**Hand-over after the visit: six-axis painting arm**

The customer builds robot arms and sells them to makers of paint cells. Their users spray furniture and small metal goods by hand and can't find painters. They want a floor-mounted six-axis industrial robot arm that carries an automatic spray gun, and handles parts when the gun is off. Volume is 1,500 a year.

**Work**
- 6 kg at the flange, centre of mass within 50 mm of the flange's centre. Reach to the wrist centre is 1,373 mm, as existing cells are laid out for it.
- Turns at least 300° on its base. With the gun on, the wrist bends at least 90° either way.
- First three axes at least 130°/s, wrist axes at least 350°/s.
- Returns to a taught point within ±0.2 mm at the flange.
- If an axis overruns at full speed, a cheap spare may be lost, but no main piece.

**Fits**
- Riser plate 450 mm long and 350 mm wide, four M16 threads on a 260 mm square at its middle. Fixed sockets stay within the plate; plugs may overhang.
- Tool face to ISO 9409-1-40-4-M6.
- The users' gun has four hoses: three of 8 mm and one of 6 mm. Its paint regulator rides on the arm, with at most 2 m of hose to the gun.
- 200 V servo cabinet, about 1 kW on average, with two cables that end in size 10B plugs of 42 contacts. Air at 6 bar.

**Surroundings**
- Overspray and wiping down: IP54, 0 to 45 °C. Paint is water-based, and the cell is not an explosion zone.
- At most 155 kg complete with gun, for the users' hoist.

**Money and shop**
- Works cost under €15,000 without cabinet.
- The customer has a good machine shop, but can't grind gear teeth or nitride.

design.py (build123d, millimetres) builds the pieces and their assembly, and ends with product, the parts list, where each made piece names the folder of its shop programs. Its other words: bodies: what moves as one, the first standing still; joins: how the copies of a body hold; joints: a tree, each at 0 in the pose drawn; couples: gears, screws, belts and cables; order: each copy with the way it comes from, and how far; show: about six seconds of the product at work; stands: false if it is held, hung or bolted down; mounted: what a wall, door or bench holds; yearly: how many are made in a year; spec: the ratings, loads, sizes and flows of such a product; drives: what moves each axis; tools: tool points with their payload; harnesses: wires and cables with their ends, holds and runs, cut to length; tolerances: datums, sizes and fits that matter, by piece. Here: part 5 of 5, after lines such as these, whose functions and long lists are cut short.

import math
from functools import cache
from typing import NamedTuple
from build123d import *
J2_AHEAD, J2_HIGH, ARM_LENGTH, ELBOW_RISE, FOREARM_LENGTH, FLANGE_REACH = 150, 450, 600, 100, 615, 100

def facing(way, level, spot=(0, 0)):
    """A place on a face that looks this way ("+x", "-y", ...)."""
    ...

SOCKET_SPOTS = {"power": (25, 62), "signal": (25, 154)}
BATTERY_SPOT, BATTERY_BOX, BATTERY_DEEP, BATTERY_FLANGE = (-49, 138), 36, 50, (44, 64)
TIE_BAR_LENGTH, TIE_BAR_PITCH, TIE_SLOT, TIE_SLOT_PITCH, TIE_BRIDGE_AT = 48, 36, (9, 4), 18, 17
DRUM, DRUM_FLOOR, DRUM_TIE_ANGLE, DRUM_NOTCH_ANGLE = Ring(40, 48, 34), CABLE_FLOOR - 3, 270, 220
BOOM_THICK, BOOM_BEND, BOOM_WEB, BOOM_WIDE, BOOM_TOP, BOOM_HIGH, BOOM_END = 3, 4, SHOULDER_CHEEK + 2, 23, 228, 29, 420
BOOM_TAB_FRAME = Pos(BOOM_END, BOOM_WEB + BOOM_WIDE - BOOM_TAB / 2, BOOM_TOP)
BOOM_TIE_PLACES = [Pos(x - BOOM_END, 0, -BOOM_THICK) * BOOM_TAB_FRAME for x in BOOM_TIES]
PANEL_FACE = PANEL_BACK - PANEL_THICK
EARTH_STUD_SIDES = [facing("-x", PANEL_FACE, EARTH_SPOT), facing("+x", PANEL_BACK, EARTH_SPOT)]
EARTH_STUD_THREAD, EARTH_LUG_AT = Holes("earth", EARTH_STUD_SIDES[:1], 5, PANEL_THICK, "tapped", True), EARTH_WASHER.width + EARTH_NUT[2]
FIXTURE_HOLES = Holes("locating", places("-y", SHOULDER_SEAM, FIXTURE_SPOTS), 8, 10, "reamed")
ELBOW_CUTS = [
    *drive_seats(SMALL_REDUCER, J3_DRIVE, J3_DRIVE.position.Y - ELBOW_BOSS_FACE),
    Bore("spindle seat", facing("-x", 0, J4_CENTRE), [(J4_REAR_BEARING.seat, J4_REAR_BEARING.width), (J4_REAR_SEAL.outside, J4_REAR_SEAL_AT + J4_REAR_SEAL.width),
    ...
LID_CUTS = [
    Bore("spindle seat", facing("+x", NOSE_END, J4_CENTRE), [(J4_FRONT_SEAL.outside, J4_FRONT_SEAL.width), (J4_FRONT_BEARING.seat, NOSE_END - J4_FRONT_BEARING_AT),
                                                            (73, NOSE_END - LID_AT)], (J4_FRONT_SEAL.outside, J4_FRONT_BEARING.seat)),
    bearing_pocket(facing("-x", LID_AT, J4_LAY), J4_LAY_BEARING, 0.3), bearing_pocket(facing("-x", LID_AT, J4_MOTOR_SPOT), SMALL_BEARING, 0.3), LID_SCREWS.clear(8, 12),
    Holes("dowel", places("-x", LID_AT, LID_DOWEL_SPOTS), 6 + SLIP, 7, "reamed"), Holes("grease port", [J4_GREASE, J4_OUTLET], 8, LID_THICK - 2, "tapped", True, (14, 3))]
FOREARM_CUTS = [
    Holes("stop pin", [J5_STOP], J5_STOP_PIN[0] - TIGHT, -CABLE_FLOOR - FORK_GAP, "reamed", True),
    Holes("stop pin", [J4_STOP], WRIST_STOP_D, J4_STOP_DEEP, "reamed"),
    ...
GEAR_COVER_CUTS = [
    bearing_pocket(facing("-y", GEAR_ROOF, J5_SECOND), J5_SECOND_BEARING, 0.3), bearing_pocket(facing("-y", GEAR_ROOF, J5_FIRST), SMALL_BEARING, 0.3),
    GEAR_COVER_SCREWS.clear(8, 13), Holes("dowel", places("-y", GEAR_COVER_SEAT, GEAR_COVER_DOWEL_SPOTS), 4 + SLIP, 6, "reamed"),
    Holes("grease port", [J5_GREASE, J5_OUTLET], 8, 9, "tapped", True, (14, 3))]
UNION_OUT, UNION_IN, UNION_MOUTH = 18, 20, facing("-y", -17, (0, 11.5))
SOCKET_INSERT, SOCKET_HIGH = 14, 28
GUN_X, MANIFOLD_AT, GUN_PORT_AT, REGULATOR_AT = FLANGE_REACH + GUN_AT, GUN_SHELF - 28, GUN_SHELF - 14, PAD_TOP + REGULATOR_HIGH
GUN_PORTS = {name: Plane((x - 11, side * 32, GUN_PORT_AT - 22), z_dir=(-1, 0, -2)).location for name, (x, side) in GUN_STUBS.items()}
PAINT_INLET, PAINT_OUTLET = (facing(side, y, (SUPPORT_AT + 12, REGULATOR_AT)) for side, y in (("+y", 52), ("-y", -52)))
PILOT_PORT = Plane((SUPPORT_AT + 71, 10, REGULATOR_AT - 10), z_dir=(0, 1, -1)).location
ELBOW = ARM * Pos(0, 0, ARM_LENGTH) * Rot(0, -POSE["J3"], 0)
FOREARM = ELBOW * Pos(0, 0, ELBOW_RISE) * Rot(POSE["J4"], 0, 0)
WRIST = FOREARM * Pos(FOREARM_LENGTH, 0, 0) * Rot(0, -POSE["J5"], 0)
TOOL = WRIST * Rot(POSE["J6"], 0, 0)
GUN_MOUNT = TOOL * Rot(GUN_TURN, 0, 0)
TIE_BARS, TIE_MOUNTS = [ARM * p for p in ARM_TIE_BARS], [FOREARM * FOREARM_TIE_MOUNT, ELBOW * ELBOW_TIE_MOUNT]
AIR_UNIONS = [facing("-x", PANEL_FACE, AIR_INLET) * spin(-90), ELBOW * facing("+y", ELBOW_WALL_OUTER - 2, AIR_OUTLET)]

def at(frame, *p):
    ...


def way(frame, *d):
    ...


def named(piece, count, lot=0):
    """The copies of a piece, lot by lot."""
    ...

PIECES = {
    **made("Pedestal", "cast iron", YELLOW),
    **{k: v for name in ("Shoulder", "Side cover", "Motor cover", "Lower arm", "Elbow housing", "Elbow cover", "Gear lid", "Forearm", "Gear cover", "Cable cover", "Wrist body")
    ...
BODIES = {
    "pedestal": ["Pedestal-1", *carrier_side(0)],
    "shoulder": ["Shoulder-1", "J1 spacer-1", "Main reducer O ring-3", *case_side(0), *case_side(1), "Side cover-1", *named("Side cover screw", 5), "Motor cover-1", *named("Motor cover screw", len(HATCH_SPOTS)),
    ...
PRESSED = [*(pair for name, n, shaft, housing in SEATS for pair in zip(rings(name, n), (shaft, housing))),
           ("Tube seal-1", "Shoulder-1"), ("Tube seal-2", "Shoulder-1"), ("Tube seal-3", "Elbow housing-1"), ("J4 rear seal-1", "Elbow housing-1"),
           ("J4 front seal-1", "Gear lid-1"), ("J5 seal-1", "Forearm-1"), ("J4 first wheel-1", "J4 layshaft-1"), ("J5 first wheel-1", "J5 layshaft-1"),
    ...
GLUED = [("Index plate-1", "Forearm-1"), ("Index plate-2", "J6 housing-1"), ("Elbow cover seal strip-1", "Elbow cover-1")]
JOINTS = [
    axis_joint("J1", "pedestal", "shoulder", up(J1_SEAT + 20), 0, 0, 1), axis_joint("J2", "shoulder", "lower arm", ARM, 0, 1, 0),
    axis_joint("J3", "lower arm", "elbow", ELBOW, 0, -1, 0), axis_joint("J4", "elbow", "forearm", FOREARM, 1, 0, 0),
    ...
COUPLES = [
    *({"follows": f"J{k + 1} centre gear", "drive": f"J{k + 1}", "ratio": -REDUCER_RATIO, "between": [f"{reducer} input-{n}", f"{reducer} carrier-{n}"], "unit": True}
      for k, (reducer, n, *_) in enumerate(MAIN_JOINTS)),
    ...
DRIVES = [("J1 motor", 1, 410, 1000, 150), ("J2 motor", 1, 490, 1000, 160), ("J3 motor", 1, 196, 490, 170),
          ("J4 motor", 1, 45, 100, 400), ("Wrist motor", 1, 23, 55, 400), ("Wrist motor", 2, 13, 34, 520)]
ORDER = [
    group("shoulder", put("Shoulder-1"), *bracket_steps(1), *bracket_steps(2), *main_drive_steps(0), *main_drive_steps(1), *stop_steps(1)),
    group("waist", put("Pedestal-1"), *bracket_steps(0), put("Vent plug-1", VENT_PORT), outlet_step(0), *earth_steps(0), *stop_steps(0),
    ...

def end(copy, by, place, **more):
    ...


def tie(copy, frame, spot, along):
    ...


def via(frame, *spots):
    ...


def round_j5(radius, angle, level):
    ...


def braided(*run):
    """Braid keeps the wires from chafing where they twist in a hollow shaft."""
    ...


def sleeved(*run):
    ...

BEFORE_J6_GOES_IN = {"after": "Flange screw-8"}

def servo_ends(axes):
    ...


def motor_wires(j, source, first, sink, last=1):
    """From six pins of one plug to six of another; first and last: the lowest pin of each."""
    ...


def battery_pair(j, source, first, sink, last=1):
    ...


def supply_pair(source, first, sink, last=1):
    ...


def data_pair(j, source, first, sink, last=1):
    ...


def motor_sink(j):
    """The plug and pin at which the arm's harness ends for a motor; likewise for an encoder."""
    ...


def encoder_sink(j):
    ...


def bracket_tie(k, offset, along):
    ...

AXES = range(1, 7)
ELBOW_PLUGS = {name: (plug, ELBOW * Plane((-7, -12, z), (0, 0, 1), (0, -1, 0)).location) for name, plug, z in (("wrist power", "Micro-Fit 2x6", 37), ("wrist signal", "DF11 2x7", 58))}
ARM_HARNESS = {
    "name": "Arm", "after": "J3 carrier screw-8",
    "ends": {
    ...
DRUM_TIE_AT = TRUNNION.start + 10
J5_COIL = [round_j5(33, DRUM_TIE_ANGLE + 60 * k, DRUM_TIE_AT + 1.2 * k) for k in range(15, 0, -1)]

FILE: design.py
FOREARM_HARNESS = {
    "name": "Forearm", "after": "J4 motor screw-4",
    "ends": {**{name: end("Elbow housing-1", plug, place * Rot(180, 0, 0), mates=f"Arm.{name}") for name, (plug, place) in ELBOW_PLUGS.items()}, **servo_ends(AXES[4:])},
    "holds": {
        "plugs": {"at": at(ELBOW, -52, 30, 60), "along": way(ELBOW, -1, 0, 0)}, "spindle": bracket_tie(3, 4.5, (0, 0, 1)),
        "cheek": {**tie("Tie mount-1", TIE_MOUNTS[0], (0, -TIE_BRIDGE_AT, 10), (1, 0, 0)), "after": "J6 housing screw-4"},
        "drum": {**tie("Trunnion-1", WRIST, round_j5(DRUM.outside / 2 + 3, DRUM_TIE_ANGLE, DRUM_TIE_AT), round_j5(1, DRUM_TIE_ANGLE - 90, 0)), "after": "J6 housing screw-4"},
        "wrist": {**tie("Wrist motor stator-2", WRIST, (-32, -23, -13), (1, 0, 0)), **BEFORE_J6_GOES_IN}},
    "runs": [
        ["wrist power", 72, "plugs"], ["wrist signal", 66, "plugs"], ["plugs", 160, *via(ELBOW, (-100, 26, 72), (-116, 12, 100), (-100, 2, 128)), "spindle"],
        braided("spindle", 636, *via(FOREARM, (-15, 0, 3), (60, 0, 0), (135, 0, 0), (330, -10, 0), (415, -32, 8), (450, -54, 14), (485, -71, 21)), "cheek"),
        sleeved("cheek", 175, *via(FOREARM, (544, -74, 14), (546, -76, -12), (520, -78, -20), (485, -82, 2), (464, -64, 14)), "J5 motor"),
        sleeved("cheek", 205, *via(FOREARM, (548, -74, 14), (552, -76, -18), (520, -80, -28), (485, -82, -14), (464, -64, -8)), "J5 encoder"),
        braided("cheek", 610, *via(WRIST, *J5_COIL), "drum"),
        braided("drum", 130, *via(WRIST, round_j5(22, DRUM_NOTCH_ANGLE, -90), round_j5(12, 150, -85), (3, -70, 3), (2, -48, 0), (-12, -29, -7)), "wrist"),
        ["wrist", 85, *via(WRIST, (-62, -27, -14), (-80, -13, -14)), "J6 motor"],
        ["wrist", 118, *via(WRIST, (-62, -33, -19), (-87, -16, -5)), "J6 encoder"]],
    "wires": [wire for j in AXES[4:] for wire in motor_wires(j, *motor_sink(j), f"J{j} motor") + supply_pair(*encoder_sink(j), f"J{j} encoder")
              + battery_pair(j, "wrist signal", encoder_sink(j)[1] + 5, f"J{j} encoder")],
    "cables": [data_pair(j, *encoder_sink(j), f"J{j} encoder") for j in AXES[4:]]}
BATTERY_HARNESS = {
    "name": "Battery", "after": "Board screw-4",
    "ends": {"box": end("Battery box-1", "lead", facing("+x", PANEL_FACE + BATTERY_DEEP, BATTERY_SPOT), pitch=4), "board": {"board": "Backup board-1", "ref": "J1"}},
    "runs": [["box", 105, [-102, -32, 130], [-120, -8, 112], "board"]],
    "wires": [["BAT", "box.1", "board.1", "AWG24 red", 0.01], ["GND", "box.2", "board.2", "AWG24 black", 0.01]]}
PILOT_HOSE = {
    "name": "Pilot air",
    "ends": {"union": end("Air union-2", "fitting", AIR_UNIONS[1] * UNION_MOUTH), "regulator": end("Paint regulator-1", "fitting", ELBOW * PILOT_PORT)},
    "runs": [sleeved("union", 315, *via(ELBOW, (-66, 84, 185), (-20, 62, 212), (60, 58, 212), (110, 52, 222)), "regulator")],
    "cables": [{"kind": "PU hose 4x2.5 black", "d": 4, "from": "union", "to": "regulator"}]}
# Paint circulates from the cell through the regulator and the gun and back. Atomising air and trigger air come from two valves in the
# cell's process cabinet, which the controller switches in turn. The hoses are cut off where they leave the elbow
# Paint and flushing solvent touch only PTFE; the air lines are polyurethane.
PAINT_HOSE = "PTFE-lined flexible paint hose 8x5 white"
HOSES = {"paint": (PAINT_HOSE, 8), "return": (PAINT_HOSE, 8), "air": ("PU hose 8x5 black", 8), "trigger": ("PU hose 6x4 blue", 6)}
HOSE_RISE = 9.5  # the middle of the tied bundle, above the boom


def to_cell(y, z):
    return {"by": "open", "body": "elbow", "at": at(ELBOW, 0, y, z), "out": way(ELBOW, 1, 0, 0)}


def hose(name, source, sink):
    return {"kind": HOSES[name][0], "d": HOSES[name][1], "from": source, "to": sink}


PAINT_SUPPLY = {
    "name": "Paint supply", "ends": {"cell": to_cell(100, REGULATOR_AT + 50), "regulator": end("Paint regulator-1", "fitting", ELBOW * PAINT_INLET)},
    "runs": [["cell", 125, *via(ELBOW, (55, 98, 290)), "regulator"]], "cables": [hose("paint", "cell", "regulator")]}
# The gun's hoses are tied along the boom, then rise in a free loop over the wrist; the boom's nose keeps the loop off the rolling fork.
GUN_HOSES = {
    "name": "Gun hoses",
    "ends": {"cell": to_cell(BOOM_TAB_FRAME.position.Y, BOOM_TOP + HOSE_RISE), "regulator": end("Paint regulator-1", "fitting", ELBOW * PAINT_OUTLET),
             **{name: end("Spray gun manifold-1", "fitting", GUN_MOUNT * port) for name, port in GUN_PORTS.items()}},
    "holds": {name: tie("Hose boom-1", ELBOW * place, (0, 0, BOOM_THICK + HOSE_RISE), (1, 0, 0)) for name, place in zip(("root", "boom"), BOOM_TIE_PLACES)},
    "runs": [{"via": ["cell", 190, "root"], "cover": "ties"},
             ["regulator", 295, *via(ELBOW, (100, -84, 260), (140, -60, 254), (148, 40, 242), (160, 92, 238)), "root"], {"via": ["root", 100, "boom"], "cover": "ties"},
             *(["boom", length, *via(FOREARM, (490, 102 + y / 6, 210), (610, 80 + y / 2, 390), (x - 40, 35 + y, 420), (x, y, 290), (x - 20, y, 130)), name]
               for name, length, x, y in (("paint", 1140, 845, -32), ("return", 1090, 845, 32), ("air", 1150, 815, -40), ("trigger", 1200, 790, -70)))],
    "cables": [hose(name, "regulator" if name == "paint" else "cell", name) for name in HOSES]}


def cabinet_cable(name, d, length):
    """It lies on the floor behind the pedestal, on its way to the cabinet."""
    y, _ = spot = SOCKET_SPOTS[name]
    return {"name": f"Cabinet {name}", "runs": [["hood", length, "floor"]], "cables": [{"kind": f"screened {name} cable, black", "d": d, "from": "hood", "to": "floor"}],
            "ends": {"hood": end(f"{name.title()} socket-1", "heavy-duty 42", facing("-x", PANEL_FACE - SOCKET_HIGH, spot), amps=10, keyed="coding pins"),
                     "floor": {"by": "open", "at": [-520, y + 10 * (20 - d), d / 2], "out": [1, 0, 0]}}}


CABINET_EARTH = {
    "name": "Cabinet earth", "after": "Earth nut-2", "runs": [["stud", 385, [-208, -84, 50], [-330, -45, 20], "floor"]], "wires": [["PE", "stud.1", "floor.1", "6 mm2 green-yellow"]],
    "ends": {"stud": {"on": "Earth stud-1", "by": "ring M5", "at": at(EARTH_STUD_SIDES[0], 0, 0, EARTH_LUG_AT), "out": [0, -1, 0], "row": [-1, 0, 0]},
             "floor": {"by": "open", "at": [-520, 5, 3], "out": [1, 0, 0]}}}
HARNESSES = [ARM_HARNESS, FOREARM_HARNESS, BATTERY_HARNESS, PILOT_HOSE, PAINT_SUPPLY, GUN_HOSES, cabinet_cable("power", 20, 270), cabinet_cable("signal", 15, 320), CABINET_EARTH]

# Dowels are tight in each gear case and slide in its lid; the two are reamed apart, so the holes are held close in place.
TOLERANCES = {name: {"features": [{"at": at(p, 0, 0, -2), "d": cut.d, "size": "H7", "position": 0.03} for cut in cuts if cut.name == "dowel" for p in cut.places]}
              for name, cuts in (("Elbow housing", ELBOW_CUTS), ("Gear lid", LID_CUTS), ("Forearm", FOREARM_CUTS), ("Gear cover", GEAR_COVER_CUTS))}
# The shoulder's seats are bored in different holdings, on the two locating holes.
TOLERANCES["Shoulder"] = {"features": [{"at": at(p, 0, 0, -2), "d": FIXTURE_HOLES.d, "size": "H7", "position": 0.03} for p in FIXTURE_HOLES.places]}

product = {
    "name": "Six-axis industrial robot arm, 6 kg, with spray gun",
    "yearly": 1500,
    "pieces": PIECES,
    "bodies": BODIES,
    "joins": [[a, b, how] for how, pairs in (("press", PRESSED), ("glue", GLUED)) for a, b in pairs],
    "joints": JOINTS,
    "couples": COUPLES,
    "drives": [{"joint": f"J{k + 1}", "by": [f"{motor} stator-{n}", f"{motor} rotor-{n}"], "rated": rated, "peak": peak, "speed": speed, "brake": True}
               for k, (motor, n, rated, peak, speed) in enumerate(DRIVES)],
    "tools": [{"on": "Tool flange-1", "at": at(TOOL, FLANGE_REACH, 0, 0), "payload_kg": 6}],
    "order": ORDER,
    "harnesses": HARNESSES,
    "show": [{"move": {"J1": -55, "J2": 55, "J3": 25, "J4": -80, "J5": 30, "J6": 80}, "seconds": 1.5},
             {"move": {"J1": 25, "J2": 55, "J3": 25, "J4": -100, "J5": -54, "J6": 100}, "seconds": 1.5},
             {"move": {"J1": 25, "J2": 65, "J3": 5, "J4": -127, "J5": -65, "J6": 140}, "seconds": 0.6},
             {"move": {"J1": -55, "J2": 65, "J3": 5, "J4": -53, "J5": 41, "J6": 40}, "seconds": 1.5},
             {"move": {"J1": -15, "J2": 80, "J3": -5, "J4": 0, "J5": 51, "J6": 90}, "seconds": 1},
             {"move": {"J1": -15, "J2": 40, "J3": 25, "J4": 0, "J5": -19, "J6": 90}, "seconds": 1},
             {"move": {"J1": 0, "J2": 0, "J3": 0, "J4": 0, "J5": 0, "J6": 0}, "seconds": 1.2}],
    "stands": False,
    "mounted": ["Pedestal-1", *named("Anchor screw", 4)],
    "tolerances": TOLERANCES,
    # The arm weighs 138 kg with six brakes; gun, regulator and their brackets add 2 kg.
    "spec": {"grams": 140000, "volts": 200, "watts": 1000, "ip": 54, "celsius": [0, 45], "mates": [["Tool flange-1", "PCD 40"]],
             "flows": [{"of": "air", "bar": 6, "in": at(union * UNION_MOUTH, 0, 0, -2), "out": at(union, 0, 0, 2 - UNION_IN), "bore": 2.5} for union in AIR_UNIONS]},
}
